We want to sell a 5-inch FPV training quadcopter to people who've finished with the simulator and are about to start hitting real gates. It sells online, ready to fly without the battery, about 10,000 a year. Couriers will drop the box and learners will drop the aircraft, and both come back to us as returns. With propellers on and battery off it has to fit a carton 330 mm square and 105 mm high inside. It should weigh no more than 650 g. A sideways knock of 100 N at a motor shouldn't break the frame. When a corner does break, the owner should be able to change it with a hex key and no soldering.

Instructors want it to carry 1 kg of practice ballast and pull 3 g with it. Fully loaded, it needs a short burst of thrust of at least 2.5 times its weight. People use their own packs: four to six cells, up to 300 g, XT60 plug, and they shove that plug home with up to 60 N. It takes a standard 19 mm camera, adjustable from level to 30° up. Settings go in over USB-C without opening anything. We'll advertise 7 km of control range in the open, plus analogue 5.8 GHz video and satellite positioning. Expect wet grass and grit.

It has to leave the factory under $180, so spend on what flies and be mean with the rest. The builder is a model-aircraft shop. Their moulds can't have slanted slides, and final assembly is all by hand.

**Design reasoning**

**What has to be lifted**

At the brief's limits the aircraft is 0.65 kg, the ballast 1 kg and the pack 0.3 kg. That is 1.95 kg, or 19.1 N. A burst of 2.5 times that is 48 N, so each rotor must give 12 N.

I choose a bought 2408 motor of 2,200 rpm/V, driving a three-blade 5 x 4.3 propeller directly. My estimate is 14 N at 0.155 N m and 28,000 rpm, still to be proved on a thrust stand. The motor makes 60/(2π x 2,200) = 4.34 mN m an ampere, so 40 A gives 0.17 N m, enough for the burst. The steady rating of 25 A gives 0.11 N m, or about 10 N a rotor. Hover needs 4.8 N. A slower winding would suit six cells better, but on four cells (14.8 V) this one turns 32,600 rpm unloaded, and I can't give much of that away. On six cells the firmware caps the speed at 30,000 rpm. It also brings the battery current back to the plug's 60 A after three seconds. Two 4 x 9 x 4 bearings carry each shaft, and 14 N of thrust is little for them.

**How far apart the rotors stand**

The carton allows 330 - 127 = 203 mm between neighbouring motors. Closer is better for the arms, but the nose and tail must pass between the discs at blade height. At 150 mm the gap would be 23 mm, and the camera between its two walls is 26 mm wide. I settle on 164 mm, which leaves 37 mm between the discs and makes the aircraft 291 mm square over them.

**A frame that breaks in pieces**

A frame cut in one piece would be quick to assemble, but one bad landing would scrap it all. I use four separate arms, each held between two 3 mm plates by two M3 screws. Four bars tie the motors together round the outside.

Carbon laminate is the obvious sheet, and it is several times stiffer. It is also one of the dearest things I could put in the frame, so the $180 decides for phenolic laminate. Phenolic also neither shorts a board nor screens an antenna. The price is flex. An arm 11 mm wide and 6 mm thick, loaded with 14 N at 82 mm from the clamp, bends about 14 x 82³/(3 x 7,000 x 198) = 1.9 mm. Strength is comfortable: at the outer screw hole, 14 x 87/64.8 = 19 MPa, against roughly 100 MPa for a common grade.

The 100 N knock is harder. An arm on its own sees 100 x 79/121 = 65 MPa where it narrows beyond the clamp. The bars pass part of that to the neighbouring arms. Stacking a bar under the arm would need a deeper joint, so each bar ends in a 3 mm tongue in a half lap under the motor pad. The motor then sits on uncut sheet, and one of its own screws holds each tongue.

The front bar steps back 7.5 mm over its middle. Left straight, it would enter the camera's view 43° below level. Stepped back it stays out to 66°, and the antenna holder, at about 53°, becomes the limit.

**Feet, bumpers and a closed body**

Each motor gets a moulded TPU piece that is foot, bumper and guard for the bell. Rigid nylon would pass every landing straight into the laminate. TPU creeps under a screw head, so a steel sleeve takes each motor screw's pull. The bell has 1.5 mm of room.

Grass and grit call for a closed body. PA6 covers with 1.5 mm walls shut in the boards and run out over the arms, where the motor wires lie; clear polycarbonate covers take the wires on to the motors. The camera's two side walls have air intakes ahead of the power board. The camera turns on M2 screws, and a second screw in an arc slot locks it and stops it at 0° and 35°.

The boards stand on the 30.5 mm pattern, on screws that start in the upper frame plate. Nothing but its own two screws crosses an arm's root. Grommets on steel sleeves keep vibration from the sensors, and the nuts tighten on steel. A USB-C socket reaches out to a port in the left cover.

**Antennas inside the carton**

For 7 km I choose a two-band control link at 400 and 900 MHz. Half a wave at 900 MHz is 167 mm, and the front dipole is 164 mm. At 400 MHz it is 375 mm, which won't go across the carton, so the rear dipole is 274 mm with loading coils. Both run level into the guards, below the propellers.

The video antenna leans back 30°, so it comes upright when the aircraft pitches forward to fly. Its neck is part of the TPU tail, and bends when it's hit. The shop can't mould a slanted hole, so the socket is drilled in a jig.

**Making ten thousand**

At 10,000 a year, with 40,000 guards, moulds pay for the guards, covers, camera walls, hood, tail and antenna holders. These get draft, and openings that straight slides can reach. Arms, bars and plates are flat, so they nest on a sheet and are routed without a tool of their own. Film and foam are die-cut. Motors, propellers, posts, camera and radios are bought.

**Putting it together and taking it apart**

Arms go between the plates first. With the frame on its back, the bars, dipoles and guards go on, and it is turned over for the motors. The radios follow, and the tail over them. The power board goes in, the motor wires are soldered and their joints lacquered, then come the control board, the nose and the covers. The top plate closes everything, with hood, pad and straps already on it. Propellers go on last.

To change an arm, the owner first takes off the top plate, by its eight post screws and the plug's two. The side cover then lifts off, with the propeller blades turned aside, and the wire cover peels off the arm. Four screws free the motor, which is laid aside on its wires. The guard slides off and two more screws free the arm. A straight bar springs down 3 mm out of its lap, and the arm draws out. The front bar rests on the lower plate's nose. If it won't spring far enough it slides out forward, which means taking off the motor and guard at its other end too.

**Against the brief**

- Carton: met. 291 x 291 x 91 mm in 330 x 330 x 105 mm, the height being over the empty straps.
- Drops, boxed or bare: not shown. The carton leaves 19 mm a side and 14 mm of height for padding, which has to be designed. Then both are to be drop-tested.
- Mass, 650 g: I carry 530 g, and a piece-by-piece estimate comes nearer 565 g. Met on paper, to be weighed.
- Burst thrust: 56/19.1 = 2.9 times the loaded weight on six cells. On four, the same thrust takes 4 x 0.155 x 2,932 = 1,820 W, or 123 A before losses, and the firmware stops at 120 A. To be tested on both. Steady thrust is about 2.1 times on six cells, and less on four, where the plug's 60 A is reached sooner.
- Ballast, 1 kg at 3 g: each of four nuts carries 7.5 N, 24 mm from an arm screw, which puts 7.5 x 24/27 = 7 MPa in an 18 mm strip of the bottom plate. The plate holds on paper. The rotors only just reach 3 g, with 56/18.3 = 3.06 at a mass of 565 g, so that is to be tested. On four cells it is missed: 3 x 18.3 = 55 N takes 123 x (55/56)^1.5 = 120 A before losses, where the firmware stops. Would the buyer take 3 g on six cells only? Standing on its feet, the aircraft has only 16 mm under that plate, less the screw heads, so the ballast must be flat.
- 100 N knock: 65 MPa in an unaided arm and about 45 MPa at a bar's tongue. It holds on paper; real crashes are to be tested.
- Corner change: met for an arm. It needs no soldering and one hex key, of 2 mm, though the top plate has to come off. The plug's screws are ISO 4762 M2.5 for that reason, as button heads of their size would ask for a second key, of 1.5 mm. Missed for a broken motor, whose wires are soldered: they need three-way plugs good for 40 A under the side cover, which fit one way only, as two crossed wires would turn the motor backwards. Room, mass and cost are to be worked out. A spare motor comes with the propeller for its corner already on, as the propeller's nut takes a spanner.
- Plug, 60 N: about 73 MPa in the 2 mm top plate beside the plug's window. The margin to roughly 100 MPa is thin, and the notch at the screw holes, not counted here, may use it up. The plate should go to 3 mm, which brings the sum to 32 MPa, and then be tested.
- Camera: met, 19 mm wide, 0 to 35° where 0 to 30° is asked.
- USB-C without opening: met. The port is 15 x 7.4 mm, for a plug of 12.4 x 6.5 mm.
- Control range, video and positioning: fitted, to be tested.
- Wet grass and grit: covered but not sealed, as the air intakes and the windows in the bottom plate stay open. The boards are therefore coated with acrylic lacquer before assembly, with their sockets and the motor wires' lands masked, and the soldered joints are lacquered afterwards. To be tested.
- $180: not costed. Parts, moulds and assembly hours have to be priced before release. Phenolic sheet, flat frame parts and bought standard units serve it.

Three weak spots are mine. The propeller tips pass 2.1 mm from the hood's collars, and at full thrust the flexing arms take that to about 1.5 mm. The same flex may trouble the flight sensors. Both must be checked at full thrust on the first aircraft, and if either fails the arms must be thicker. The power board depends on moving air, and its temperature in flight must be measured on the first aircraft.

Not yet in the model that follows:

- Plugs in the motor wires, which hold up its release.
- The lacquer on the boards and soldered joints, and its masking.
- The 3 mm top plate, which is still drawn 2 mm thick.
- The carton's padding.

design.py (build123d, millimetres) builds the pieces and their assembly, and ends with product, the parts list, where each made piece names the folder of its shop programs. Its other words: bodies: what moves as one, the first standing still; joins: how the copies of a body hold; joints: a tree, each at 0 in the pose drawn; holds_by: the pair that keeps a setting, or hand, or load; stops: copies that meet at the end of a range; cables: drawn only; order: each copy with the way it comes from, and how far; show: about six seconds of the product at work; along: threaded on before the wire is fixed; in_place: wound, tied or threaded where it sits; yearly: how many are made in a year; spec: the ratings, loads, sizes and flows of such a product; drives: what moves each axis; tools: tool points with their payload; balances: it walks, flies, swims or balances. Part 1 of 3:

FILE: design.py
"""Braced 5-inch FPV training quadcopter. The nose points to -y, the aircraft's left to +x."""
import functools
import math

from build123d import *


LOW = (Align.CENTER, Align.CENTER, Align.MIN)
HIGH = (Align.CENTER, Align.CENTER, Align.MAX)
SIDES = (1, -1)
UP, DOWN, AFT, FORE = (0, 0, 1), (0, 0, -1), (0, 1, 0), (0, -1, 0)
DIAGONAL = math.sqrt(0.5)
M2_HOLE, M25_HOLE, M3_HOLE = 2.2, 2.7, 3.2
NUT_HOLE, NUT_SHANK, NUT_SHANK_L, NUT_BODY_H = 4.2, 4.28, 1.4, 1.5  # M3 press nut; its knurl is drawn as a plain shank
GAP, PLAY, M2_CORED, M3_CORED, DRAFT = 0.2, 0.3, 2.4, 3.4, 1  # of the mouldings

# Rotors: place, sense (1 is anticlockwise from above) and the angle at which a blade stands
MOTOR_XY = 82
MOTOR_R = MOTOR_XY / DIAGONAL
ROTORS = {"front right": (-1, -1, -1, 88), "front left": (1, -1, 1, 69), "rear left": (1, 1, -1, 50), "rear right": (-1, 1, 1, 10)}
ARM_ANGLES = [math.degrees(math.atan2(y, x)) for x, y, _, _ in ROTORS.values()]

# Levels above the feet
BOTTOM_T, ARM_T, CLAMP_T, TOP_T, PAD_T = 3, 6, 3, 2, 5
POST_D, POST_L, POST_THREAD, POST_CHAMFER = 5, 30, 9, 0.3
BOTTOM_Z = 16
ARM_Z = BOTTOM_Z + BOTTOM_T
DECK_Z = ARM_Z + ARM_T
TOP_Z = ARM_Z + POST_L
PAD_Z = TOP_Z + TOP_T
FRONT_POST, MID_POST, REAR_POST = (12.3, -79), (17.5, 31.5), (9, 87)
FRONT_POSTS = [(s * FRONT_POST[0], FRONT_POST[1]) for s in SIDES]
MID_POSTS = [(s * MID_POST[0], t * MID_POST[1]) for t in SIDES for s in SIDES]
REAR_POSTS = [(s * REAR_POST[0], REAR_POST[1]) for s in SIDES]
POSTS = FRONT_POSTS + MID_POSTS + REAR_POSTS
EYE_D, EYE_BORE = 7.6, POST_D + PLAY

# Arms and braces. Near a motor, sizes run along a brace (toward the corner) and outward from the motor's axis
ARM_W, ARM_ROOT_W, ARM_ROOT_R, ARM_FLARE_R, ARM_MITRE_GAP = 11, 14, 31, 37, 0.1  # the root passes its middle post, so that an arm draws out after its two screws
ARM_SCREWS_R = (11, 29)
SHAFT_HOLE = 6
BRACE_IN, BRACE_OUT, EDGE_CHAMFER = 9, 15, 0.5
CRANK, CRANK_IN_X, CRANK_OUT_X = 7.5, 43, 56
# Each brace's tongue lies in a half lap under the pad, so the motor sits on uncut arm. One motor screw's own sleeve
# clamps the tongue, whatever the sheets' thickness (6 +-0.2); the soft guard takes up the step
LAP_FROM, LAP_TO, LAP_T, LAP_PLAY = -12, 3.5, ARM_T / 2, 0.1
LAP_EYE = [(-7, BRACE_IN, 3), (-2.5, 4.5, 3), (LAP_TO, 4.5, 3.4)]
PAD_TIP_R = 8

# Plates: left halves as (x, y, corner radius), from the nose to the tail
BOTTOM_EDGE = [(15, -89, 3), (21.5, -75, 8), (21.5, -52, 5), (29.5, -48, 4.5), (29.5, -35, 4), (35.5, -24, 4), (27, -11, 10),
               (27, 11, 10), (35.5, 24, 4), (29.5, 35, 4), (29.5, 48, 4.5), (18, 53, 5), (18, 77, 6), (13.5, 83, 3), (13.5, 91, 3)]
BOTTOM_WINDOWS = [(0, -57, 13, 30), (0, 62.5, 12, 12), (0, 81, 9, 6)]  # x, y, width, length
PAYLOAD_NUTS = [(s * 24.8, t * 44.5) for s in SIDES for t in SIDES]
CLAMP_LOBE, SPOT_D, SPOT_DEPTH = 5, 6.6, 1.5  # sunk nuts give the arm screws a full diameter of thread
CLAMP_WAIST_X, CLAMP_WAIST_Y = 19, 16  # fore and aft the edge stands back from the capacitor's legs
CLAMP_TOP = DECK_Z + CLAMP_T
NUT_SEAT_Z = CLAMP_TOP - SPOT_DEPTH
SUNK_HEAD_D, HEAD_SUNK = 6.7, 0.1  # ISO 10642 M3: the stack screws stand in the clamp plate, above the arms
COUNTERSINK_D = SUNK_HEAD_D + 2 * HEAD_SUNK
TOP_NOSE = [(9, -70.5, 2), (9, -82.3, 3.1), (15.4, -82.3, 3.1), (21.3, -30.5, 3), (16, -26.5, 2)]
TOP_TAIL = [(21.3, 30.5, 3), (20.6, 36, 5), (12.7, 54, 25), (12.7, 63, 8), (15.3, 69, 6), (15.3, 80, 8), (12.7, 90, 3)]
TOP_EDGE = TOP_NOSE + [(16, 26.5, 2)] + TOP_TAIL + [(3, 93, 2)]
WINDOW_R = 3
STRAP_Y, STRAP_W = 16.5, 20
STRAP_WINDOW = (22.6, 25)
GPS_LEAD_Y, GPS_LEAD_HOLE = -54.5, (7, 3)
PAD_EDGE = [(8, -45, 2), (11, -51.5, 2), (16.8, -51.5, 3), (18.2, -36, 2), (14.2, -34, 2), (14.2, -29.5, 2), (15.5, -27, 3),
            (15.5, 27, 3), (14.2, 29.5, 2), (14.2, 34, 2), (17, 37, 2), (11.5, 52, 10), (11, 61, 3)]
PAD_WINDOW = [(2.5, 26.7, 3), (8, 32.5, 2), (11.3, 28, 3), (11.3, 4, 3), (7.5, 0.3, 2), (3, 5.8, 3.5)]

# Motor 2408, 2,200 rpm/V: four M3 holes 16 across through the centre, M5 shaft
MOTOR_PCD, MOTOR_BASE_D, MOTOR_BASE_T, MOTOR_TUBE_D = 16, 21, 3.5, 11
MOTOR_HOLES = [(s * MOTOR_PCD / 2 * DIAGONAL, t * MOTOR_PCD / 2 * DIAGONAL) for s in SIDES for t in SIDES]
MOTOR_SLEEVE = (5, 7, 3.5)
STATOR_D, STATOR_H, STATOR_Z, TEETH, POLES, AIR_GAP = 24, 8, 6.6, 12, 14, 0.25
YOKE_D, TOOTH_W, SHOE_T, COIL_OVER = 13.4, 1.7, 0.8, 1.2
BELL_D, BELL_WALL, BELL_Z, BELL_RIM_Z, SEAT_Z, SEAT_D = 29, 1, 6.5, 17, 18.5, 10.5
SPOKE_PAIRS, SPOKE_W, SPOKE_SPLAY, BELL_TAPER = 6, 1, 9, (0.5, 2.5)
BEARING_BORE, BEARING_D, BEARING_W = 4, 9, 4  # 684
BEARING_ZS = (2.5, STATOR_Z + STATOR_H - BEARING_W)
STUD_D, STUD_L = 5, 14
PROP_NUT_D, PROP_NUT_H, PROP_NUT_FLATS, SERRATIONS, SERRATION = 8.5, 6.2, 8, 16, 0.7

# Propeller 5 x 4.3 x 3: stations as (radius, leading edge ahead, its height, trailing edge ahead, its height, thickness)
HUB_D, HUB_H, HUB_BORE, HUB_POCKET, BLADES, ROOT_BLEND = 13.4, 7, 5.1, (3.9, 5.3, 5), 3, 0.5
BLADE = [(3.5, 3.8, 4.6, -3.8, 2.2, 3.4), (8, 4.4, 5.6, -4.4, 1.9, 2.9), (12, 5.5, 7.3, -5.4, 1, 2.4), (18, 6.7, 7.9, -6, 0.7, 1.8), (25, 7.4, 8, -5.2, 0.8, 1.5), (33, 7.8, 7.7, -3.6, 1.7, 1.3),
         (42, 7.6, 7.1, -2.5, 2.9, 1.1), (50, 6.9, 6.6, -2, 3.5, 0.9), (56.5, 5.8, 6.1, -1.6, 3.8, 0.7), (60.5, 4.5, 5.6, -1.4, 3.9, 0.6), (63.5, 2.4, 5, -1, 4.1, 0.5)]
BLADE_CAMBER, TRAILING_EDGE = 0.05, 0.25
AEROFOIL = [(0, 0), (0.025, 0.44), (0.1, 0.78), (0.3, 1), (0.6, 0.76), (1, 0)]  # share of the chord from the nose, share of the thickness

# Motor guard, +x out along the arm. A row is a height and half the section there: the ends of the prow's flat and of its facet,
# the middle and the end of the flank, the ear's two corners, and the back
GUARD_FLOOR, GUARD_WIDEST, GUARD_DECK, GUARD_TOP = 16.5, 18.3, 28.3, 42
FOOT_ROWS = [(0, (14.4, 1), (14, 2.8), (12.2, 3.9), (9.5, 4.2), (7.8, 3.8), (7.2, 3.1), (7, 2)),
             (3.7, (16.6, 1), (15.9, 3.3), (13.1, 4.9), (9.3, 5.2), (7.3, 4.8), (6.6, 4.1), (6.3, 2.7)),
             (7.3, (19, 1.1), (17.9, 3.9), (14.2, 7.1), (9.1, 8.6), (6.3, 8.3), (5.4, 7.4), (4.9, 4.8)),
             (10.5, (21.3, 1.2), (19.5, 4.1), (15.4, 10.5), (9.1, 14.4), (5.2, 14.4), (4, 13.5), (2.8, 8.9)),
             (14, (22.8, 1.3), (20.6, 4.3), (16.5, 12.5), (9.3, 18.4), (4.3, 19), (2.9, 18.5), (0, 12.4)),
             (GUARD_WIDEST, (23.2, 1.3), (20.9, 4.4), (16.9, 13.2), (9.4, 19.9), (4, 20.9), (2.4, 20.8), (-4.2, 14.2))]
SHIELD_ROWS = [FOOT_ROWS[-1],
               (GUARD_DECK, (22.6, 1.2), (20.3, 4.2), (16.3, 12.5), (9.1, 19), (4, 20.6), (2.5, 20.5), (-4, 14)),
               (GUARD_TOP + 1, (21.6, 1), (19.5, 3.8), (15.3, 11.1), (8.2, 16.8), (4, 19.8), (2.7, 19.9), (-3.6, 13.6))]
SHIELD_BACK, SHIELD_ROOT, SHOULDER_R, GUARD_CHAMFER, BEVEL_STATIONS = -5.4, 2.5, 9.5, 1, 20  # the shield ends square to each brace
GUARD_BORE, EAR_END, EAR_IN, EAR_CORNER_X = BELL_D + 3, -13, 7, 4
GUARD_TRAY = [(0, 12), (-4, 11.5, 3), (-11.5, 7, 4)]  # under the inner motor screws
POCKET_H, LEAD_IN = ARM_T + GAP, 0.6
SCOOP_ALONG, SCOOP_H = -3.5, 5.6  # the hollow beside each channel's mouth
FOOT_CORE_X, FOOT_CORE_D = 10.8, 3.4  # the foot is cored from its sole
M2_WASHER_D, M2_WASHER_T = 5, 0.3
SLEEVE_D, SLEEVE_L, FLANGE_D, FLANGE_T = 4.5, ARM_Z - GUARD_FLOOR, 6, 0.5  # a pressed-in steel sleeve carries each screw's pull past the plastic
SLEEVE_HOLE, FLANGE_WELL = SLEEVE_D - 0.08, FLANGE_D + 2 * GAP
DIPOLE_Y, DIPOLE_Z, CHANNEL_D = 95, 13, 4.4

# Side covers: one sloping roof runs from the ears on the middle posts to the tips of both wings
COVER_X, COVER_INNER_X, COVER_Z, COVER_SLOPE, COVER_BLEND, COVER_CHAMFER = 26, 19.7, 48.2, 0.43, 20, 1.7
COVER_WALL, ROOF_T, ROOF_EAVE = 1.5, 2.2, 0.15
SKIRT_Y, SKIRT_Z = 14, ARM_Z + 0.6  # the gate's scar under the skirt clears the bottom plate
WING_R, WING_ROOT_R, WING_NIB, WING_TIP_Z, WING_SLOPE, WING_BEVEL = 78, 35, (2, 3), 31.1, 0.48, (3.3, 2.3)
COVER_EAR_Y, WEB_BLEND, WEB_CHAMFER = MID_POST[1] + EYE_D / 2, 14, 0.9
EYE_TOP, BAND_Z = 44.4, 45.5  # cheeks and tail mount end under the roof
PORT_Y, PORT_Z, PORT = -3.5, 37, (15, 7.4)
PANEL_Z, PANEL, RECESS = 27.3, (13.5, 8), 0.5
WING_RECESS = [(40.5, 31.2, 0.5), (62, 31.5, 0.6), (62, 33, 0.6), (40.5, 39.2, 0.5)]
DUCT_FROM, DUCT_L, DUCT_H, DUCT_WALL, DUCT_CHAMFER = 52, 44, 4, 1, 1.3
DUCT_LEG = DUCT_WALL + EDGE_CHAMFER

# Camera, 19 wide with M2 side screws and an M12 lens
CAMERA_W, CAMERA_BACK, CAMERA_FRONT, CAMERA_Y, CAMERA_Z = 19, 9, 4, -68.5, 36.5
CAMERA_TILT, TILT_RANGE = 20, (0, 35)
LOCK_SCREW = (3, -6)  # behind and below the pivot
BARREL_D, LOCK_RING, LENS_D, LENS_RIM, LENS_L, GLASS_D = 12, (15.6, 2.5), 16.6, 2.1, 15.7, 12.2

# Camera cheeks: a shell of even thickness across the aircraft, with a pad for the camera
CHEEK_X, CHEEK_KNEE_Y, CHEEK_END, CHEEK_T, CHEEK_SEAT = 13, -47, (22.9, -31.2), 2, 0.8
COLLAR_D, COLLAR_TOP, EYE_H = 8.6, 29.5, 4.5
SILL = [(16.5, -78, 0), (19.5, -72, 6), (19.5, -42, 14), (24.5, -33, 0)]
SILL_T, SILL_CHAMFER, KNEE_BLEND, CHIN = 3.5, 1.5, 14, (-77.5, 2.5, 23, 26.5)
BAND, BAND_BLEND = [(16.2, -74.6), (20.6, -COVER_EAR_Y - PLAY)], 4
INTAKE_Z, INTAKE_H, INTAKE_Y = 34, 11, (-46.2, -35.8)
CAMERA_PAD = [(-74.5, 26.5, 2), (-61.5, 26.5, 2), (-61.5, 41, 3), (-74.5, 41, 2)]  # y, z

# Hood: its side view as (y, z), and three points of each facet on its left side. The face runs on down to the lens
HOOD_SIDE = [(-74.3, PAD_Z), (-68.7, 60), (-63.3, 60), (-49.3, 52.7), (-49.3, PAD_Z)]
HOOD_FACETS = [((7.5, -73.4, 52.5), (11, -71.2, 52.5), (5.5, -69.1, 59.4)), ((11, -71, 52.5), (11, -56, 52.5), (8.7, -66, 58.3)),
               ((6, -67.6, 60), (8.7, -66, 58.3), (6, -64, 60)), ((6, -63.3, 60), (8.7, -64.2, 58.3), (8.4, -49.3, 52.7)), ((6, -67.8, 60), (5.6, -69.3, 59.1), (8.7, -67.7, 58.3)),
               ((11, -53, 52.5), (8, -49.5, 52.5), (10.2, -53.2, 55))]
HOOD_FLANGE = [(5.8, -72.5), (5.8, -75.3), (9.5, -78.6), (15, -77), (13.2, -73, 4), (12.3, -53.2, 3), (8.4, -48.7, 2)]
HOOD_WALL, HOOD_EAR_T, HOOD_CROWN_R, VISOR_W, VISOR_Z = 1.3, 1.5, 1.5, 15, 47
HOOD_COLLAR, HOOD_COLLAR_Z = [(8.6, -83.7, 3), (16.4, -83.7, 3), (16.4, -74.9, 3), (8.6, -74.9, 3)], 43.5
LOUVRES, LOUVRE_W = [(-0.3, 5.5), (2.6, 7.5), (5.5, 5.5)], 1.5  # distance up the face, length
GPS, GPS_Y, GPS_RIBS_X, RIB_T = (12, 12, 4.4), -63.7, (-3.5, 0, 3.5), 1

# Tail mount and video antenna
TAIL_END, TAIL_WALL = 91.2, 1.5
TAIL_SKIN = [CHEEK_END[:1] + (-CHEEK_END[1],), *TOP_TAIL[1:-1], (13.1, TAIL_END, 3)]
BAY_ARCH = [(38, 10), (38, 37.2), (57, 41.2, 60), (74.6, 38.6, 5.5), (77, 10)]  # y, z, radius: the side of the bay for the radios
BAY_X, BAY_SHOULDER, BAY_RIM = 17.3, [(0, 0), (2, 1.9), (5.3, 3.3)], 1.1  # inward from the side, the arch grows by so much
BAY_PANEL_Y, BAY_PANEL_Z = 46, 22
BAY_RIB, BAY_RIB_W = [(49.5, 35.6), (57, 37.1), (65, 36.8)], 1
BRACKET_W, BRACKET_H = 4.4, 9
TAIL_WINDOW_Y, TAIL_WINDOW_Z = (79.5, 86.5), (27.5, 41.5)
MAST_FOOT, MAST_LEAN, SOCKET_D, SOCKET_L = (0, 103, 51.8), 30, 7.6, 16
STEM_D, FERRULE_D, FERRULE_L, CAP_D, CAP_AT, CAP_H = 4.6, 6.8, 4, 17.5, 20.5, 13
NECK_W, NECK_BLEND = 7, 6
SLIT, SLIT_END, SLIT_Z = 1, 92.5, 44  # as wide as a blade of mould steel
POST_BLOCK, NECK_ROOT_Z, LEAD_SLOT = (4.8, 82.8), 33, 4  # each rear post stands in a solid corner, and the neck grows from the wall between them
GUSSET = [(10.5, TAIL_END - 1), (5.6, 94, NECK_BLEND), (NECK_W / 2, 99, NECK_BLEND), (NECK_W / 2, MAST_FOOT[1])]
NECK_SIDE = [(TAIL_END - 1, NECK_ROOT_Z), (95.3, 38.5), (102.5, 51), (100, 53.3), (97.2, PAD_Z, NECK_BLEND), (93.3, PAD_Z), (93.3, TOP_Z), (TAIL_END - 1, TOP_Z)]
STEM_END, PLUG_WAY, PLUG_WAY_L, DRILL_POINT = 1.5 - SOCKET_L, 3.6, 27, 140  # the stem stands on a shoulder, and its lead and plug pass on
MAST_SCREW, MAST_HEAD_X, MAST_NUT_X, M2_NUT_FLATS = (95.4, 47.2), 2.5, -2.5, 4  # an M2 screw at this y and z draws the slit shut

# Dipoles and their holders
FRONT_SPAN, REAR_SPAN, WIRE_D, TIP_D, FRONT_TIP_L, REAR_TIP_L = 164, 274, 3.3, 4.1, 24, 16
FEED, FEED_CROWN = (13, 5, 4.6), 0.7
TIP_RINGS, TIP_RING_R = (8.5, 10.5, 12.5), 0.25  # grooves round each end cap, from its mouth
HOLDER_W, HOLDER_L, HOLDER_Z, HOLDER_CORNER, TONGUE_T, TONGUE_RIM = 30, 9, 9.2, 1.8, SLEEVE_L, 4.3
GROOVE_W, GROOVE_Z = 2.4, DIPOLE_Z + 1
# A keeper on two screws shuts each holder under the feed block and its lead; sizes from the dipole's axis
KEEPER_W, KEEPER_HEEL, KEEPER_T, KEEPER_NOSE_T, KEEPER_SEAT = 13, -8.8, 2.4, 1.2, -FEED[2] / 2
KEEPER_SCREWS, KEEPER_PILOT, KEEPER_HOLE, KEEPER_BOSS = [(s * 3.7, -5.6) for s in SIDES], 1.8, 2.5, 5.2

# Battery straps: the loop's middle line as (x, z). The free end folds back through the buckle and lies over the top
STRAP_T, RIB_H, RIB_W, RIB_PITCH, RIBS = 1.6, 0.2, 1.7, 2.8, 6
STRAP_END_L, STRAP_END_T = 53, 1
BUCKLE_X, BUCKLE_ZS, BUCKLE_WIRE, BUCKLE_W = 27.4, (65.3, 72.5), 1.6, 22.4
STRAP_UNDER = [(6, 48.9), (11, 47.8), (15, 47.8), (18, 49)]
STRAP_LOOP = [(26.6, 74), (20.5, 82.3), (10, 87.8), (-2, 89.2), (-13, 85.6), (-21.6, 77.5), (-24.8, 68), (-24, 59.5), (-21, 52.8),
              *[(-x, z) for x, z in reversed(STRAP_UNDER)], (0, 49.8), *STRAP_UNDER, (21.3, 53), (24.6, 58.8), (26.8, 63.7)]

# Battery plug XT60, pins 7.2 apart
PLUG_Y, PLUG, PLUG_PITCH, PLUG_PIN_D, PLUG_SCREW_X, PLUG_FLANGE_T, PLUG_CUP_L = 78, (15.6, 8.2, 11), 7.2, 3.5, 10.7, 3.5, 4.5
PLUG_RISE, PLUG_WINDOW = 1.5, (PLUG[0] + 0.3, PLUG[1] + 0.3)

# Board stack on the 30.5 pattern
STACK, BOARD_T, BOARD_HOLE, BOARD_R = 30.5, 1.6, 5, 3
STACK_HOLES = [(s * STACK / 2, t * STACK / 2) for s in SIDES for t in SIDES]
# On each M3 screw two flanged steel sleeves butt inside the grommets: the nut tightens on steel, and the silicone has a set squeeze
GROMMET_D, GROMMET_LIP, LOWER_COLLAR, UPPER_COLLAR, GROMMET_SQUEEZE = 6.5, 1, 2.25, 3.5, 0.2
STACK_SLEEVE_D, THIN_NUT_H, FILM_T = 4, 1.5, 0.25
GROMMET_Z = CLAMP_TOP + THIN_NUT_H + FLANGE_T
ESC_Z = GROMMET_Z + GROMMET_LIP
SHIELD_Z = ESC_Z + BOARD_T + LOWER_COLLAR
FC_Z = SHIELD_Z + FILM_T + UPPER_COLLAR
GROMMET_TOP = FC_Z + BOARD_T + GROMMET_LIP
STACK_SLEEVE_L = (GROMMET_TOP - GROMMET_Z) / 2
INSULATOR_EDGE, INSULATOR_HOLE = [(23.5, 25.5, 3), (5.5, 25.5, 1.5), (5.5, 19.5, 1.5)], 6.8
SCREW_TIP_HOLE = 3.6  # a long arm screw's tip passes the film, and still stands 2 under the parts above it
SHIELD_EDGE, SHIELD_HOLE = [(23.5, 13, 2), (20, 19.5, 2), (11, 19.5, 3), (11, 12, 2), (15, 9, 2)], STACK_SLEEVE_D + GAP
ESC_FRONT, ESC_REAR = -32.5, 37
ESC_EDGE = [(12.5, ESC_FRONT, 1.5), (12.5, -25, 1), (21.5, -25, BOARD_R), (21.5, 25, BOARD_R), (13, 25, 1), (13, ESC_REAR, 1.5)]
PHASE_LANDS = [(19.7, 2.9, 0), (19.7, 8.7, 0), (8.5, 23, 90)]  # of the rear left motor: x, y and the way its edge faces
BATTERY_PAD, LEAD_HOLE, CAP_LEG, CAP_LEG_D, CAP_HOLE = (9.2, 32.5), 2.8, (2.5, 21.5), 0.6, 0.8
CAPACITOR_D, CAPACITOR_L, CAPACITOR_Y = 10, 16, 24  # bedded in silicone against the board's underside
CAP_BEND_R, LEG_SLEEVE_D, LEG_SLEEVE_BORE = 1.2, 1.3, 0.7
FC_W, SOCKET_H, USB_X, USB_TAB_W = 39, 3, 23.5, 12  # a tab brings the USB-C socket out past the motor wires
HARNESS_X, FRONT_SOCKET_X, REAR_SOCKET_X = -4, 6.5, 6.5

# Video transmitter and receiver on the 20 pattern
RADIO_Y, RADIO_PITCH, RADIO_W, RADIO_T, RADIO_CAN, SPACER_D = 62.5, 20, 26, 1.2, (14, 16, 2.4), 4
SPACER_SHORT, SPACER_LONG = 2, 5  # the transmitter lies on top, in the air and with its antenna socket in reach
RADIO_HOLES = [(s * RADIO_PITCH / 2, RADIO_Y + t * RADIO_PITCH / 2) for s in SIDES for t in SIDES]
RX_Z = ARM_Z + SPACER_SHORT
VTX_Z = RX_Z + RADIO_T + SPACER_LONG


def outline(corners):
    """A face through corners (x, y, radius)."""
    with BuildSketch() as face:
        Polygon(*[c[:2] for c in corners], align=None)
        for x, y, *radius in corners:
            if radius and radius[0]:
                fillet(face.vertices().sort_by_distance((x, y, 0))[0], radius[0])
    return face.sketch


def about_y(half):
    return half + [(-x, *rest) for x, *rest in reversed(half)]


def about_x(half):
    return half + [(x, -y, *rest) for x, y, *rest in reversed(half)]


def turned(a, b, *rest):
    """From a brace's axes to an arm's."""
    return ((a + b) * DIAGONAL, (b - a) * DIAGONAL, *rest)


def on_arm(r, w, *rest):
    """A place r along the rear left arm and w toward its outer side."""
    return ((r + w) * DIAGONAL, (r - w) * DIAGONAL, *rest)


def at_height(z):
    return Plane.XY.offset(z)


def lean(height):
    """How far the draft moves a wall over this height."""
    return abs(height) * math.tan(math.radians(DRAFT))


def inset(corners, by):
    """The corners of an outline whose sides have moved in by so much; the radii follow."""
    points, moved = [Vector(*c[:2]) for c in corners], []
    sense = math.copysign(1, sum(a.cross(b).Z for a, b in zip(points, points[1:] + points[:1])))
    for before, here, after, corner in zip(points[-1:] + points, points, points[1:] + points[:1], corners):
        a, b = (Vector(0, 0, sense).cross(side.normalized()) for side in (here - before, after - here))
        place, radius = here + (a + b) * (by / (1 + a.dot(b))), sum(corner[2:])
        moved.append((place.X, place.Y, radius and radius - by * math.copysign(1, sense * a.cross(b).Z)))
    return moved


def drafted(corners, plane, height, narrowing=1):
    """A prism on a plane, whose sides lean in by the draft (or out, if narrowing is negative)."""
    with BuildPart() as prism:
        for at, by in ((0, 0), (height, narrowing * lean(height))):
            with BuildSketch(plane.offset(at)):
                add(outline(inset(corners, by)))
        loft(ruled=True)
    return prism.part


def pad_edge(play=0.0):
    """Half the outline of an arm's motor pad, about the motor's axis."""
    return [turned(BRACE_OUT + play, BRACE_OUT + play, PAD_TIP_R), turned(LAP_FROM, BRACE_OUT + play, 0 if play else 1)]


def lap_outline():
    """The recess under a motor pad that takes one brace's end, about the motor's axis."""
    beyond = BRACE_OUT + 3
    with BuildSketch() as lap:
        add(outline([turned(*c) for c in [(LAP_FROM - 4, BRACE_IN), *LAP_EYE, (LAP_TO, beyond), (LAP_FROM - 4, beyond)]]))
        offset(amount=LAP_PLAY)
    return lap.sketch


def arm_outline():
    flare = turned(LAP_FROM, LAP_FROM + ARM_W * DIAGONAL, 30)
    tip, ear = pad_edge()
    side = [(ARM_ROOT_W / 2 + ARM_MITRE_GAP, ARM_ROOT_W / 2, 1), (ARM_ROOT_R, ARM_ROOT_W / 2, 3), (ARM_FLARE_R, ARM_W / 2, COVER_BLEND),
            *[(MOTOR_R + u, v, r) for u, v, r in (flare, ear)]]
    return outline([(ARM_MITRE_GAP, 0, 1.5), *side, (MOTOR_R + tip[0], 0, tip[2]), *[(x, -y, r) for x, y, r in reversed(side)]])


def make_arm():
    with BuildPart() as arm:
        extrude(arm_outline(), ARM_T)
        chamfer(arm.edges().group_by(Axis.Z)[-1], EDGE_CHAMFER)
        with BuildSketch():
            with Locations((MOTOR_R, 0)):
                add(lap_outline())
            mirror(about=Plane.XZ)
        extrude(amount=LAP_T, mode=Mode.SUBTRACT)
        with Locations(*[(r, 0) for r in ARM_SCREWS_R], *[(MOTOR_R + u, v) for u, v in MOTOR_HOLES]):
            Hole(M3_HOLE / 2)
        with Locations((MOTOR_R, 0)):
            Hole(SHAFT_HOLE / 2)
    return arm.part


def brace_outline(crank):
    """About the line between two motors; +y is outward."""
    bends = [(CRANK_IN_X, -crank, 10), (CRANK_OUT_X, 0, 10)] if crank else []
    inner = [(x, BRACE_IN + y, r) for x, y, r in bends] + [(MOTOR_XY + a, o, r) for a, o, r in LAP_EYE]
    outer = [(MOTOR_XY + LAP_TO, BRACE_OUT, 1)] + [(x, BRACE_OUT + y, r) for x, y, r in reversed(bends)]
    return outline(about_y(inner + outer))


def brace(crank):
    with BuildPart() as bar:
        extrude(brace_outline(crank), ARM_T)
        chamfer(bar.edges().group_by(Axis.Z)[-1], EDGE_CHAMFER)
        with Locations(*[(s * (MOTOR_XY + LAP_FROM - LAP_PLAY + 10), BRACE_IN, LAP_T) for s in SIDES]):
            Box(20, 20, ARM_T, align=LOW, mode=Mode.SUBTRACT)
        with Locations(*[(s * MOTOR_XY, MOTOR_PCD / 2) for s in SIDES]):
            Hole(M3_HOLE / 2)
    return bar.part


def make_brace():
    return brace(0)


def make_front_brace():
    return brace(CRANK)


ARM_SCREWS = [(s * r * DIAGONAL, t * r * DIAGONAL) for r in ARM_SCREWS_R for s in SIDES for t in SIDES]


def make_bottom_plate():
    with BuildPart() as plate:
        extrude(outline(about_y(BOTTOM_EDGE)), BOTTOM_T)
        chamfer(plate.edges().group_by(Axis.Z)[-1], EDGE_CHAMFER)
        with BuildSketch():
            for x, y, width, length in BOTTOM_WINDOWS:
                with Locations((x, y)):
                    RectangleRounded(width, length, 2.5)
        extrude(amount=BOTTOM_T, mode=Mode.SUBTRACT)
        for places, d in ((ARM_SCREWS + POSTS, M3_HOLE), (RADIO_HOLES, M2_HOLE), (PAYLOAD_NUTS, NUT_HOLE)):
            with Locations(*places):
                Hole(d / 2)
    return plate.part


def make_clamp_plate():
    reach = ARM_SCREWS_R[1] + CLAMP_LOBE
    lobe = [on_arm(reach, s * (CLAMP_LOBE - 1), 3.5) for s in SIDES]
    half = [(CLAMP_WAIST_X, 0, 8), *lobe, (0, CLAMP_WAIST_Y, 8), *[(-x, y, r) for x, y, r in reversed(lobe)]]
    with BuildPart() as plate:
        extrude(outline(half + [(-x, -y, r) for x, y, r in half]), CLAMP_T)
        with Locations(*[(x, y, CLAMP_T) for x, y in ARM_SCREWS]):
            CounterBoreHole(NUT_HOLE / 2, SPOT_D / 2, SPOT_DEPTH)
        with Locations(*[Plane((x, y, 0), z_dir=(0, 0, -1)) for x, y in STACK_HOLES]):
            CounterSinkHole(M3_HOLE / 2, COUNTERSINK_D / 2, counter_sink_angle=90)
    return plate.part


def make_top_plate():
    with BuildPart() as plate:
        extrude(outline(about_y(TOP_EDGE)), TOP_T)
        chamfer(plate.edges().group_by(Axis.Z)[-1], EDGE_CHAMFER)
        with BuildSketch():
            with Locations(*[(0, s * STRAP_Y) for s in SIDES]):
                RectangleRounded(*STRAP_WINDOW, WINDOW_R)
            with Locations((0, PLUG_Y)):
                RectangleRounded(*PLUG_WINDOW, 1.2)
            with Locations((0, GPS_LEAD_Y)):
                RectangleRounded(*GPS_LEAD_HOLE, 1.2)
        extrude(amount=TOP_T, mode=Mode.SUBTRACT)
        for places, d in ((POSTS, M3_HOLE), ([(s * PLUG_SCREW_X, PLUG_Y) for s in SIDES], M25_HOLE)):
            with Locations(*places):
                Hole(d / 2)
    return plate.part


PAD_WINDOWS = [about_y([(x, s * y, r) for x, y, r in PAD_WINDOW]) for s in SIDES]


def make_battery_pad():
    with BuildPart() as pad:
        with BuildSketch():
            add(outline(about_y(PAD_EDGE)))
            for corners in PAD_WINDOWS:
                add(outline(corners), mode=Mode.SUBTRACT)
        extrude(amount=PAD_T)
    return pad.part


def guard_pocket():
    """The room for the motor pad and the two brace ends."""
    tip, far = pad_edge(GAP)[0], turned(-30, BRACE_OUT + GAP)
    return outline([(tip[0], 0, tip[2]), far, (far[0] - 20, 0), (far[0], -far[1])])


def guard_mouth():
    """What comes off under the ears' roofs, so that they ride up on the pad."""
    out, far = BRACE_OUT + GAP, -60
    with BuildPart() as mouth:
        for z, back in ((ARM_Z + POCKET_H, 2 * LEAD_IN), (ARM_Z + POCKET_H + LEAD_IN, 0)):
            end, inner = EAR_END + 0.4 + back, EAR_IN + 0.1 + back
            with BuildSketch(at_height(z)):
                add(outline(about_x([turned(*c) for c in [(0, inner), (end, inner), (end, out), (far, out)]])))
        loft(ruled=True)
    return mouth.part


def channel_scoop():
    """The hollow under an ear, beside the channel's mouth."""
    with BuildPart() as scoop:
        with BuildSketch(Plane(turned(SCOOP_ALONG, DIPOLE_Y - MOTOR_XY, DIPOLE_Z + (SCOOP_H - CHANNEL_D) / 2 - GAP), x_dir=(1, 1, 0), z_dir=(-1, 1, 0))):
            with Locations((SCOOP_H, 0)):
                SlotCenterToCenter(2 * SCOOP_H, SCOOP_H)
        extrude(amount=60)
    return scoop.part


def dipole_channel(side):
    """The plane across one of a guard's two channels; its normal points toward the corner."""
    u, v = turned(0, DIPOLE_Y - MOTOR_XY)
    return Plane((u, side * v, DIPOLE_Z), z_dir=(1, -side, 0))


def guard_section(flat, facet, middle, end, *ear):
    with BuildSketch() as section:
        with BuildLine():
            Polyline((flat[0], 0), flat, facet)
            ThreePointArc(facet, middle, end)
            Polyline(end, *ear, (ear[-1][0], 0))
            mirror(about=Plane.XZ)
        make_face()
    return section.sketch


def over_guard():
    """What comes off above one ear, and leaves the shield a round shoulder."""
    with BuildPart() as waste:
        with BuildSketch(Plane.XZ.rotated((0, 0, -45))):
            add(outline([(-30, GUARD_DECK), (SHIELD_BACK, GUARD_DECK, SHIELD_ROOT), (SHIELD_BACK + 0.5, GUARD_TOP, SHOULDER_R), (30, GUARD_TOP), (30, 50), (-30, 50)]))
        extrude(amount=30, both=True)
        split(bisect_by=Plane.XZ, keep=Keep.BOTTOM)
    return waste.part


def rim_bevel(rim):
    """The chamfer along one side of the guard's rim, from the ear over the shoulder to the prow."""
    places = [rim @ (k / BEVEL_STATIONS) for k in range(BEVEL_STATIONS + 1)][::1 if (rim @ 0).X < (rim @ 1).X else -1]
    places = [places[0] * 2 - places[1], *places, places[-1] * 2 - places[-2]]
    with BuildPart() as bevel:
        for before, here, after in zip(places[:1] + places, places, places[1:] + places[-1:]):
            along = (after - before).normalized()
            up = along.cross(Vector(1, 1, 0)).normalized()
            with BuildSketch(Plane(here, x_dir=up.cross(along), z_dir=along)):
                Polygon((-GUARD_CHAMFER - 0.5, 0.5), (0.5, -GUARD_CHAMFER - 0.5), (0.8, 0.8), align=None)
        loft()
    return bevel.part


def make_guard():
    """About the motor's axis, +x out along the arm. It slides over the motor pad and both brace ends."""
    with BuildPart() as guard:
        # The shield round the outer half of the bell, which runs out in an ear over each brace; then knee and foot
        for rows in (SHIELD_ROWS, FOOT_ROWS):
            for z, *points in rows:
                with BuildSketch(at_height(z)):
                    add(guard_section(*points))
            loft()
        add(over_guard(), mode=Mode.SUBTRACT)
        mirror(over_guard(), about=Plane.XZ, mode=Mode.SUBTRACT)
        tops = [e for f in guard.faces().filter_by(GeomType.BSPLINE, reverse=True) if f.center().Z > GUARD_DECK - GAP for e in f.edges()]
        bevel = rim_bevel(Wire([e for e in tops if tops.count(e) == 1 and e.center().X > EAR_CORNER_X and e.center().Y > GAP]))
        add(bevel, mode=Mode.SUBTRACT)
        mirror(bevel, about=Plane.XZ, mode=Mode.SUBTRACT)
        # The tray under the pad
        with BuildPart() as tray:
            with BuildSketch(at_height(GUARD_FLOOR)):
                add(outline(about_x(GUARD_TRAY)))
            extrude(amount=SLEEVE_L)
            chamfer(tray.edges().group_by(Axis.Z)[-1], LEAD_IN)
        # Room for the bell, the motor's base and wires, the pad and the brace ends
        for z, d in ((GUARD_DECK, GUARD_BORE), (DECK_Z, MOTOR_BASE_D + 1)):
            with Locations((0, 0, z)):
                Cone(d / 2, d / 2 + lean(GUARD_TOP), GUARD_TOP, align=LOW, mode=Mode.SUBTRACT)
        with BuildSketch(at_height(DECK_Z)):
            add(outline(about_x([turned(0, EAR_IN), turned(2 * EAR_END, EAR_IN)])))
        extrude(amount=ARM_T, mode=Mode.SUBTRACT)
        with BuildSketch(at_height(ARM_Z)):
            add(guard_pocket())
        extrude(amount=POCKET_H, mode=Mode.SUBTRACT)
        add(guard_mouth(), mode=Mode.SUBTRACT)
        # Motor screws, the core in the foot, and the two crossing dipole channels
        with Locations(*[(u, v, GUARD_FLOOR) for u, v in MOTOR_HOLES]):
            Cylinder(SLEEVE_HOLE / 2, SLEEVE_L, align=LOW, mode=Mode.SUBTRACT)
            Cone(FLANGE_WELL / 2 + lean(GUARD_FLOOR), FLANGE_WELL / 2, GUARD_FLOOR, align=HIGH, mode=Mode.SUBTRACT)
        with Locations((FOOT_CORE_X, 0)):
            Cone(FOOT_CORE_D / 2, FOOT_CORE_D / 2 - lean(GUARD_FLOOR), GUARD_FLOOR, align=LOW, mode=Mode.SUBTRACT)
        with Locations(*[dipole_channel(s) for s in SIDES]):
            Cylinder(CHANNEL_D / 2, 60, mode=Mode.SUBTRACT)
        add(channel_scoop(), mode=Mode.SUBTRACT)
        mirror(channel_scoop(), about=Plane.XZ, mode=Mode.SUBTRACT)
    return guard.part


def roof_z(x, drop=0.0):
    return COVER_Z - drop - COVER_SLOPE * (x - COVER_INNER_X)


def under_roof(drop=0.0):
    """All that lies under the side covers' sloping top, less drop."""
    with BuildPart() as wedge:
        with BuildSketch(Plane.XZ):
            Polygon((0, 0), (80, 0), (80, roof_z(80, drop)), (0, roof_z(0, drop)), align=None)
        extrude(amount=80, both=True)
    return wedge.part


def over_wings(drop=0.0):
    """What comes off each wing, less drop: toward the tip its top turns level across the arm, and its inner edge is bevelled."""
    (across, down), edge = WING_BEVEL, ARM_W / 2 + 1
    with BuildPart() as waste:
        for r in (WING_ROOT_R + 10, WING_R + 1):
            with BuildSketch(Plane(on_arm(r, 0, WING_TIP_Z - drop + WING_SLOPE * (WING_R - r)), x_dir=(1, -1, 0), z_dir=(-1, -1, 0))):
                Polygon((-edge, -down), (across - edge, 0), (edge, 0), (edge, 10), (-edge, 10), align=None)
        loft()
        mirror(about=Plane.XZ)
    return waste.part


def cover_waist(wall):
    """The corner between the left cover's side and its rear wing, so far inside the skin."""
    return (COVER_X - wall, COVER_X - wall - (ARM_W / 2 - wall) / DIAGONAL, COVER_BLEND + wall)


@functools.cache
def cover_room():
    """The hollow under the left cover's roof, in which the motor wires run out along the arms."""
    half, end = ARM_W / 2 - COVER_WALL, WING_R - 2 * WING_NIB[0]
    inner = lean(TOP_Z - ARM_Z) / 2 - half
    with BuildPart() as room:
        add(drafted(about_x([cover_waist(COVER_WALL), on_arm(end, half), on_arm(end, inner), on_arm(WING_ROOT_R, inner), on_arm(WING_ROOT_R, -2 * ARM_W), (10, 20)]),
                    at_height(ARM_Z), POST_L, 0.6))
        add(under_roof(ROOF_T), mode=Mode.INTERSECT)
        add(over_wings(ROOF_T - 0.4), mode=Mode.SUBTRACT)
    return room.part


def wing_recess():
    """The shallow panel on the left rear wing, which runs out toward the root. Its rim is chamfered, so that a slide draws out of it sideways."""
    root, tip = WING_RECESS[0][0], WING_RECESS[1][0]
    sink = math.degrees(RECESS / (tip - root))
    floor = Plane(on_arm(root + 1, ARM_W / 2, 0), x_dir=(1, 1, 0), z_dir=(1, -1, 0)).rotated((0, 0, sink))
    with BuildPart() as recess:
        for rise, by in ((0, 0), (RECESS, -RECESS - GAP)):
            with BuildSketch(floor.offset(rise)):
                with Locations((-root - 1, 0)):
                    add(outline(inset(WING_RECESS, by)))
        loft(ruled=True)
    return recess.part


@functools.cache
def side_cover():
    half, eave, (back, narrower) = ARM_W / 2, -ARM_W / 2 - ROOF_EAVE, WING_NIB
    tip = [on_arm(WING_R - back, half), on_arm(WING_R, half - narrower), on_arm(WING_R, narrower - half), on_arm(WING_R - back, eave)]
    with BuildPart() as cover:
        with BuildSketch(at_height(SKIRT_Z)):
            add(outline(about_x([cover_waist(0), *tip, (COVER_EAR_Y + eave / DIAGONAL, COVER_EAR_Y, WEB_BLEND), (COVER_INNER_X, COVER_EAR_Y)])))
        extrude(amount=POST_L)
        add(under_roof(), mode=Mode.INTERSECT)
        for outer, size in ((True, COVER_CHAMFER), (False, WEB_CHAMFER)):
            rim = cover.faces().filter_by(lambda f: f.normal_at().Z > 0.9).sort_by(SortBy.AREA)[-1].edges()
            chamfer([e for e in rim if (e.center().X > abs(e.center().Y)) == outer and COVER_INNER_X + 0.1 < e.center().X < (WING_R - back) / DIAGONAL - abs(e.center().Y)], size)
        add(over_wings(), mode=Mode.SUBTRACT)
        *tips, roof = cover.faces().filter_by(lambda f: f.normal_at().Z > 0.85).sort_by(SortBy.AREA)[-3:]
        fillet([e for f in tips for e in f.edges() if e in roof.edges()], COVER_BLEND)
        # Each wing's inner wall stands back under the roof, which sweeps on over the end of the cheek or the tail mount
        with BuildPart(mode=Mode.SUBTRACT):
            add(drafted([on_arm(r, w) for r, w in ((20, -half), (2 * WING_R, -half), (2 * WING_R, -4 * half), (20, -4 * half))], at_height(TOP_Z), -TOP_Z, -0.6))
            add(under_roof(ROOF_T), mode=Mode.INTERSECT)
            mirror(about=Plane.XZ)
        add(cover_room(), mode=Mode.SUBTRACT)
        # An ear on each middle post
        with BuildPart():
            with BuildSketch(at_height(roof_z(COVER_INNER_X, ROOF_T))):
                with Locations(*[(MID_POST[0], s * MID_POST[1]) for s in SIDES]):
                    Circle(EYE_D / 2)
            extrude(amount=TOP_Z - roof_z(COVER_INNER_X, ROOF_T))
            add(under_roof(), mode=Mode.INTERSECT)
        with Locations(*[(MID_POST[0], s * MID_POST[1], EYE_TOP) for s in SIDES]):
            Cylinder(EYE_BORE / 2, ARM_T, align=LOW, mode=Mode.SUBTRACT)
        # The wings lie on the arms and over the wire covers, the skirt hangs between the arms; then the shallow panels
        with BuildPart(mode=Mode.SUBTRACT):
            with Locations((0, SKIRT_Y, DECK_Z)):
                Box(2 * WING_R, WING_R, DECK_Z, align=(Align.CENTER, Align.MIN, Align.MAX))
            with Locations(Location(on_arm(DUCT_FROM - GAP, 0, DECK_Z), (0, 0, 45))):
                Box(DUCT_L, 2 * ARM_W, DUCT_H + GAP, align=(Align.MIN, Align.CENTER, Align.MIN))
            add(wing_recess())
            mirror(about=Plane.XZ)
        with BuildSketch(Plane.YZ.offset(COVER_X)):
            with Locations((0, PANEL_Z)):
                RectangleRounded(*PANEL, 1.5)
        extrude(amount=-RECESS, mode=Mode.SUBTRACT)
    return cover.part


def usb_port():
    """For a USB-C plug, 12.4 x 6.5."""
    with BuildPart() as port:
        with BuildSketch(Plane.YZ.offset(COVER_X)):
            with Locations((PORT_Y, PORT_Z)):
                RectangleRounded(*PORT, 2.2)
        extrude(amount=2 * COVER_WALL, both=True)
    return port.part


def make_left_cover():
    with BuildPart() as cover:
        add(side_cover())
        add(usb_port(), mode=Mode.SUBTRACT)
    return cover.part


def make_right_cover():
    with BuildPart() as cover:
        mirror(side_cover(), about=Plane.YZ)
    return cover.part


def lock_screw_at(tilt):
    """Where the camera's lower screw stands, as (y, z)."""
    behind, above = LOCK_SCREW
    c, s = math.cos(math.radians(tilt)), math.sin(math.radians(tilt))
    return (CAMERA_Y + behind * c + above * s, CAMERA_Z - behind * s + above * c)


def arm_room(sign):
    """What a wall leaves free for the left arm at the nose (-1) or at the tail (1): its root draws out through it."""
    with BuildPart() as room:
        with Locations(Location((0, 0, ARM_Z), (0, 0, 45 * sign))):
            Box(MOTOR_R, ARM_ROOT_W + 2 * GAP, ARM_T + GAP, align=(Align.MIN, Align.CENTER, Align.MIN))
    return room.part

def cheek_wall(inward, front):
    """The line of the left cheek's wall in plan, so far inside its skin, from front to the cover's wing."""
    (x, y), slant = CHEEK_END, (CHEEK_END[0] - CHEEK_X) / (CHEEK_END[1] - CHEEK_KNEE_Y)
    past = inward / (1 + slant)
    return [(CHEEK_X - inward, front), (CHEEK_X - inward, CHEEK_KNEE_Y, KNEE_BLEND), (x - past, y + past)]


def under_band(rise=0.0):
    """What comes off under the band, which slopes back into the cheek's wall."""
    way = (Vector(*BAND[1]) - Vector(*BAND[0])).normalized()
    with BuildPart() as waste:
        with BuildSketch(Plane((*BAND[0], BAND_Z + rise), x_dir=(way.Y, -way.X, 0), z_dir=-way)):
            Polygon((2, 1), (-4 * BAND_BLEND, -2 * BAND_BLEND), (-4 * BAND_BLEND, -POST_L), (2, -POST_L), align=None)
        extrude(amount=60, both=True)
    return waste.part


def cheek_hollows(past):
    """The insides of the left cheek's sill and band; each is open toward its plate, and runs so far past it"""
    inner, wall = CHEEK_X - 2 * CHEEK_T, CHEEK_T + 0.4
    (x0, y0), (x1, y1) = BAND
    with BuildPart() as hollows:
        with BuildSketch(at_height(ARM_Z - past)):
            add(outline([(inner, SILL[1][1] - 2), (SILL[1][0] - wall, SILL[1][1] + 1, 1), (SILL[2][0] - wall, SILL[2][1] + 1, 1), (inner, SILL[2][1] + 3)]))
        extrude(amount=past + SILL_T)
        split(bisect_by=Plane((CHEEK_X, 0, ARM_Z + SILL_T - CHEEK_T), z_dir=(lean(2), 0, 1)), keep=Keep.BOTTOM)
        with BuildPart():
            with BuildSketch(at_height(BAND_Z - BAND_BLEND)):
                add(outline([(inner, y0 + CHEEK_T - 1), (x0 - CHEEK_T, y0 + CHEEK_T, 1), (x1 - wall, y1 - CHEEK_T, 1), (inner, y1 - 1)]))
            extrude(amount=TOP_Z + past - BAND_Z + BAND_BLEND)
            add(under_band(CHEEK_T), mode=Mode.SUBTRACT)
    return hollows.part


def camera_screw_ways():
    """The camera's pivot, and the slot whose ends limit its tilt, with the seats of their washers."""
    play = math.degrees((M2_CORED - 2) / 2 / math.hypot(*LOCK_SCREW))
    with BuildLine(Plane.XY) as slot:
        ThreePointArc(*[lock_screw_at(t) for t in (TILT_RANGE[0] + play, sum(TILT_RANGE) / 2, TILT_RANGE[1] - play)])
    with BuildPart() as ways:
        for width, depth in ((M2_CORED, CHEEK_X - CAMERA_W / 2), (M2_WASHER_D + 2 * GAP, CHEEK_SEAT)):
            with BuildSketch(Plane.YZ.offset(CHEEK_X)):
                SlotArc(slot.edge(), width)
                with Locations((CAMERA_Y, CAMERA_Z)):
                    Circle(width / 2)
            extrude(amount=-depth)
    return ways.part


def middle_eye(sign):
    """The lug by which the left cheek (-1) or the tail mount's left wall (1) hangs on its middle post."""
    (x, y), r = MID_POST, EYE_D / 2
    end = cheek_wall(CHEEK_T, 0)[-1]
    with BuildPart() as eye:
        with BuildSketch(at_height(EYE_TOP)):
            with Locations((x, sign * y)):
                Circle(r)
            Polygon((x, sign * (y + r)), (x + 1.8, sign * (y + r + 0.1)), *[(end[0] + k, sign * (k - end[1])) for k in (0.6, 0)], (x + 0.6 * r, sign * (y - 0.8 * r)), align=None)
        extrude(amount=-EYE_H)
    return eye.part


def post_bore(height):
    """Drafted from its mouth at z = 0."""
    with BuildPart() as bore:
        Cone(EYE_BORE / 2 + lean(height) / 2, EYE_BORE / 2 - lean(height) / 8, height, align=LOW)
    return bore.part


@functools.cache
def make_left_cheek():
    post, mid, front = FRONT_POST, (MID_POST[0], -MID_POST[1]), FRONT_POST[1] + EYE_BORE / 2 + 0.5
    with BuildPart() as cheek:
        with BuildSketch(at_height(ARM_Z)):
            add(outline([(0, front), *cheek_wall(0, front), cheek_wall(CHEEK_T, front)[-1], (0, CHEEK_END[1])]))
        extrude(amount=POST_L)
        # Bevelled sill, and the band under the top plate
        with BuildPart() as sill:
            with BuildSketch(at_height(ARM_Z)):
                add(outline([(CHEEK_X - 1, post[1]), *SILL, CHEEK_END, (CHEEK_X - 1, CHEEK_KNEE_Y)]))
            extrude(amount=SILL_T + 1)
            split(bisect_by=Plane((CHEEK_X, 0, ARM_Z + SILL_T), z_dir=(lean(2), 0, 1)), keep=Keep.BOTTOM)
            chamfer([e for e in sill.faces().sort_by(Axis.Z)[-1].edges() if e.bounding_box().min.X > SILL[0][0] - 0.1 and e.center().Y < SILL[-1][1]], SILL_CHAMFER)
        with BuildPart():
            with BuildSketch(at_height(BAND_Z - BAND_BLEND)):
                add(outline([(CHEEK_X - 1, BAND[0][1]), *BAND, (CHEEK_X - 1, BAND[1][1])]))
            extrude(amount=TOP_Z - BAND_Z + BAND_BLEND)
            add(under_band(), mode=Mode.SUBTRACT)
        with BuildSketch(at_height(ARM_Z)):
            add(outline([(-1, front - 1), *cheek_wall(CHEEK_T, front - 1), (-1, CHEEK_END[1] + 5)]))
        extrude(amount=POST_L, mode=Mode.SUBTRACT)
        add(cheek_hollows(1), mode=Mode.SUBTRACT)
        # It steps down under the cover's roof, and back behind the hood's collar
        with Locations((0, BAND[1][1], EYE_TOP)):
            Box(2 * COVER_X, EYE_D, POST_L, align=(Align.CENTER, Align.MIN, Align.MIN), mode=Mode.SUBTRACT)
        with Locations((0, BAND[0][1], HOOD_COLLAR_Z - GAP)):
            Box(2 * COVER_X, EYE_D, POST_L, align=(Align.CENTER, Align.MAX, Align.MIN), mode=Mode.SUBTRACT)
        # D-shaped air intake in the slanted wall
        with BuildSketch(Plane.YZ.shift_origin((0, 0, INTAKE_Z))):
            add(outline(about_x([(INTAKE_Y[0], INTAKE_H / 2, 0.5), (INTAKE_Y[1], INTAKE_H / 2, INTAKE_H / 2 - 0.5)])))
        extrude(amount=COVER_X, mode=Mode.SUBTRACT)
        # Collar on the front post, half the chin bar, the camera's pad, and the eye on the middle post
        with BuildPart() as collar:
            with Locations((*post, ARM_Z)):
                Cylinder(COLLAR_D / 2, COLLAR_TOP - ARM_Z, align=LOW)
            chamfer(collar.edges().sort_by(Axis.Z)[-1], 0.5)
        y, thick, low, high = CHIN
        add(drafted([(y + s * thick / 2, z) for s, z in ((-1, low), (1, low), (1, high), (-1, high))], Plane.YZ.offset(post[0] - 2), GAP + 2 - post[0]))
        add(drafted(CAMERA_PAD, Plane.YZ.offset(CHEEK_X - CHEEK_T), CAMERA_W / 2 - CHEEK_X + CHEEK_T, 20))
        add(middle_eye(-1))
        with Locations((*post, ARM_Z)):
            add(post_bore(COLLAR_TOP - ARM_Z), mode=Mode.SUBTRACT)
        with Locations(Plane((*mid, EYE_TOP), z_dir=DOWN)):
            add(post_bore(EYE_H), mode=Mode.SUBTRACT)
        add(arm_room(-1), mode=Mode.SUBTRACT)
        add(camera_screw_ways(), mode=Mode.SUBTRACT)
    return cheek.part


def make_right_cheek():
    with BuildPart() as cheek:
        mirror(make_left_cheek(), about=Plane.YZ)
    return cheek.part


def hood_face(inward=0.0):
    """The plane of the hood's face, from its foot on the top plate; y runs up it."""
    (y0, z0), (y1, z1) = HOOD_SIDE[:2]
    return Plane((0, y0, z0), x_dir=(1, 0, 0), z_dir=(0, z0 - z1, y1 - y0)).offset(-inward)


def hood_dome(wall=0.0):
    """The faceted crown, so far inside its skin; it runs on below the top plate."""
    (y0, z0), (y1, z1), *rest, (rear, _) = HOOD_SIDE
    low = VISOR_Z - 2 * HOOD_WALL
    with BuildPart() as dome:
        with BuildSketch(Plane.YZ):
            add(outline(inset([(y0 + (low - z0) * (y1 - y0) / (z1 - z0), low), (y1, z1, HOOD_CROWN_R), *rest, (rear, low)], wall)))
        extrude(amount=FRONT_POST[0])
        for a, b, c in HOOD_FACETS:
            split(bisect_by=Plane(a, z_dir=(Vector(b) - a).cross(Vector(c) - a)).offset(-wall), keep=Keep.BOTTOM)
        mirror(about=Plane.YZ)
    return dome.part


def make_hood():
    with BuildPart() as hood:
        add(hood_dome())
        split(bisect_by=at_height(PAD_Z))
        # Flange on the top plate, and the visor that carries the face down to the lens
        with BuildSketch(at_height(PAD_Z)):
            add(outline(about_y(HOOD_FLANGE)))
        extrude(amount=HOOD_EAR_T)
        with BuildPart():
            with BuildSketch(hood_face()):
                Rectangle(VISOR_W, 2 * (PAD_Z - VISOR_Z + 1))
            extrude(amount=-HOOD_WALL)
            split(bisect_by=at_height(VISOR_Z))
            split(bisect_by=at_height(PAD_Z), keep=Keep.BOTTOM)
        add(hood_dome(HOOD_WALL), mode=Mode.SUBTRACT)
        with BuildSketch(hood_face()):
            for height, length in LOUVRES:
                with Locations((0, height)):
                    RectangleRounded(length, LOUVRE_W, 0.4)
        extrude(amount=RECESS, dir=AFT, mode=Mode.SUBTRACT)
        with Locations(Location((0, CAMERA_Y, CAMERA_Z), (90 - TILT_RANGE[1], 0, 0))):  # the lens's barrel at full tilt
            Cylinder(BARREL_D / 2 + PLAY, LENS_L, align=LOW, mode=Mode.SUBTRACT)
        # A collar on each front post, slotted for the top plate's ear
        with BuildPart():
            add(drafted(HOOD_COLLAR, at_height(PAD_Z), HOOD_EAR_T))
            add(drafted(HOOD_COLLAR, at_height(PAD_Z), HOOD_COLLAR_Z - PAD_Z))
            add(collar_slot(), mode=Mode.SUBTRACT)
            with Locations((*FRONT_POST, HOOD_COLLAR_Z)):
                add(post_bore(TOP_Z - HOOD_COLLAR_Z), mode=Mode.SUBTRACT)
            mirror(about=Plane.YZ)
        with Locations(*[(*p, PAD_Z) for p in FRONT_POSTS]):
            Cylinder(SLEEVE_HOLE / 2, HOOD_EAR_T, align=LOW, mode=Mode.SUBTRACT)
        # Ribs under the crown take the positioning module's tape
        with BuildPart():
            for x in GPS_RIBS_X:
                add(drafted([(x + s * RIB_T / 2, GPS_Y + t * (GPS[1] / 2 - RIB_T)) for s, t in ((-1, -1), (1, -1), (1, 1), (-1, 1))], at_height(PAD_Z + GAP + GPS[2]), ARM_T, -1))
            add(hood_dome(HOOD_WALL / 2), mode=Mode.INTERSECT)
    return hood.part


def collar_slot():
    """The way of the top plate's left front ear through the hood's collar; it widens outward."""
    front, rear, inner, floor = TOP_NOSE[1][1] - GAP, HOOD_COLLAR[2][1] + GAP, HOOD_COLLAR[0][0] - GAP, TOP_Z - PLAY
    with BuildPart() as slot:
        for x in (inner, COVER_X + ARM_W):
            wider = lean(x - inner) * 0.6
            with BuildSketch(Plane.YZ.offset(x)):
                Polygon((front - wider, floor - wider), (rear, floor - wider), (rear, PAD_Z), (front - wider, PAD_Z), align=None)
        loft(ruled=True)
    return slot.part


MAST = Location(MAST_FOOT, (-MAST_LEAN, 0, 0))


def tail_bay(wall, rows=BAY_SHOULDER):
    """The arched bulge on each side of the tail mount, so far inside its skin."""
    with BuildPart() as bay:
        for depth, growth in rows:
            with BuildSketch(Plane.YZ.offset(BAY_X - wall - depth)):
                add(outline(inset(BAY_ARCH, wall - growth)))
        loft()
        mirror(about=Plane.YZ)
    return bay.part


def tail_room():
    """The inside of the tail mount, drafted both ways from the top of its front eyes."""
    x, y = POST_BLOCK
    wall = inset(about_y(TAIL_SKIN), TAIL_WALL + lean(EYE_TOP - ARM_Z) * 0.6)
    end = cheek_wall(CHEEK_T, 0)[-1]
    half = [(end[0] + 1.3, -end[1] - 2.5), *wall[1:6], (wall[5][0] - 0.5, y, 1), (x, y, 1.5), (x, TAIL_END - TAIL_WALL - 0.5, 1.5)]
    with BuildPart() as room:
        for height in (TOP_Z + 1 - EYE_TOP, ARM_Z - 1 - EYE_TOP):
            add(drafted(about_y(half), at_height(EYE_TOP), height, -0.6))
        add(tail_bay(TAIL_WALL + RECESS / 2, [(0, 0.5), (5.5, 4)]))
    return room.part


def tail_window():
    """It bares the left rear post."""
    with BuildPart() as window:
        with BuildSketch(Plane.YZ.offset(REAR_POST[0])):
            add(outline([(TAIL_WINDOW_Y[j], TAIL_WINDOW_Z[k], 1) for j, k in ((0, 0), (1, 0), (1, 1), (0, 1))]))
        extrude(amount=EYE_D)
    return window.part


def mast_socket():
    """The room of the antenna's stem, and the way of its lead and plug. Both are drilled."""
    with BuildPart() as socket:
        with Locations(MAST):
            Cylinder(STEM_D / 2, -2 * STEM_END)
            with Locations((0, 0, STEM_END)):
                Cone(0, STEM_D / 2, STEM_D / 2 / math.tan(math.radians(DRILL_POINT / 2)), align=HIGH)
            Cylinder(PLUG_WAY / 2, PLUG_WAY_L, align=HIGH)
    return socket.part


def mast_slit():
    on_mast = lambda z: (MAST_FOOT[1] + (z - MAST_FOOT[2]) * math.tan(math.radians(MAST_LEAN)), z)
    with BuildPart() as slit:
        with BuildSketch(Plane.YZ):
            Polygon((SLIT_END, SLIT_Z), on_mast(SLIT_Z), on_mast(PAD_Z + 4), (SLIT_END - 0.5, PAD_Z + 4), align=None)
        extrude(amount=SLIT / 2, both=True)
    return slit.part


def lead_slot():
    """The antenna's lead comes in through the rear wall."""
    return drafted(about_y([(LEAD_SLOT / 2, TAIL_END - 4), (LEAD_SLOT / 2, TAIL_END + 3)]), at_height(NECK_ROOT_Z), ARM_Z - 1 - NECK_ROOT_Z, -1)
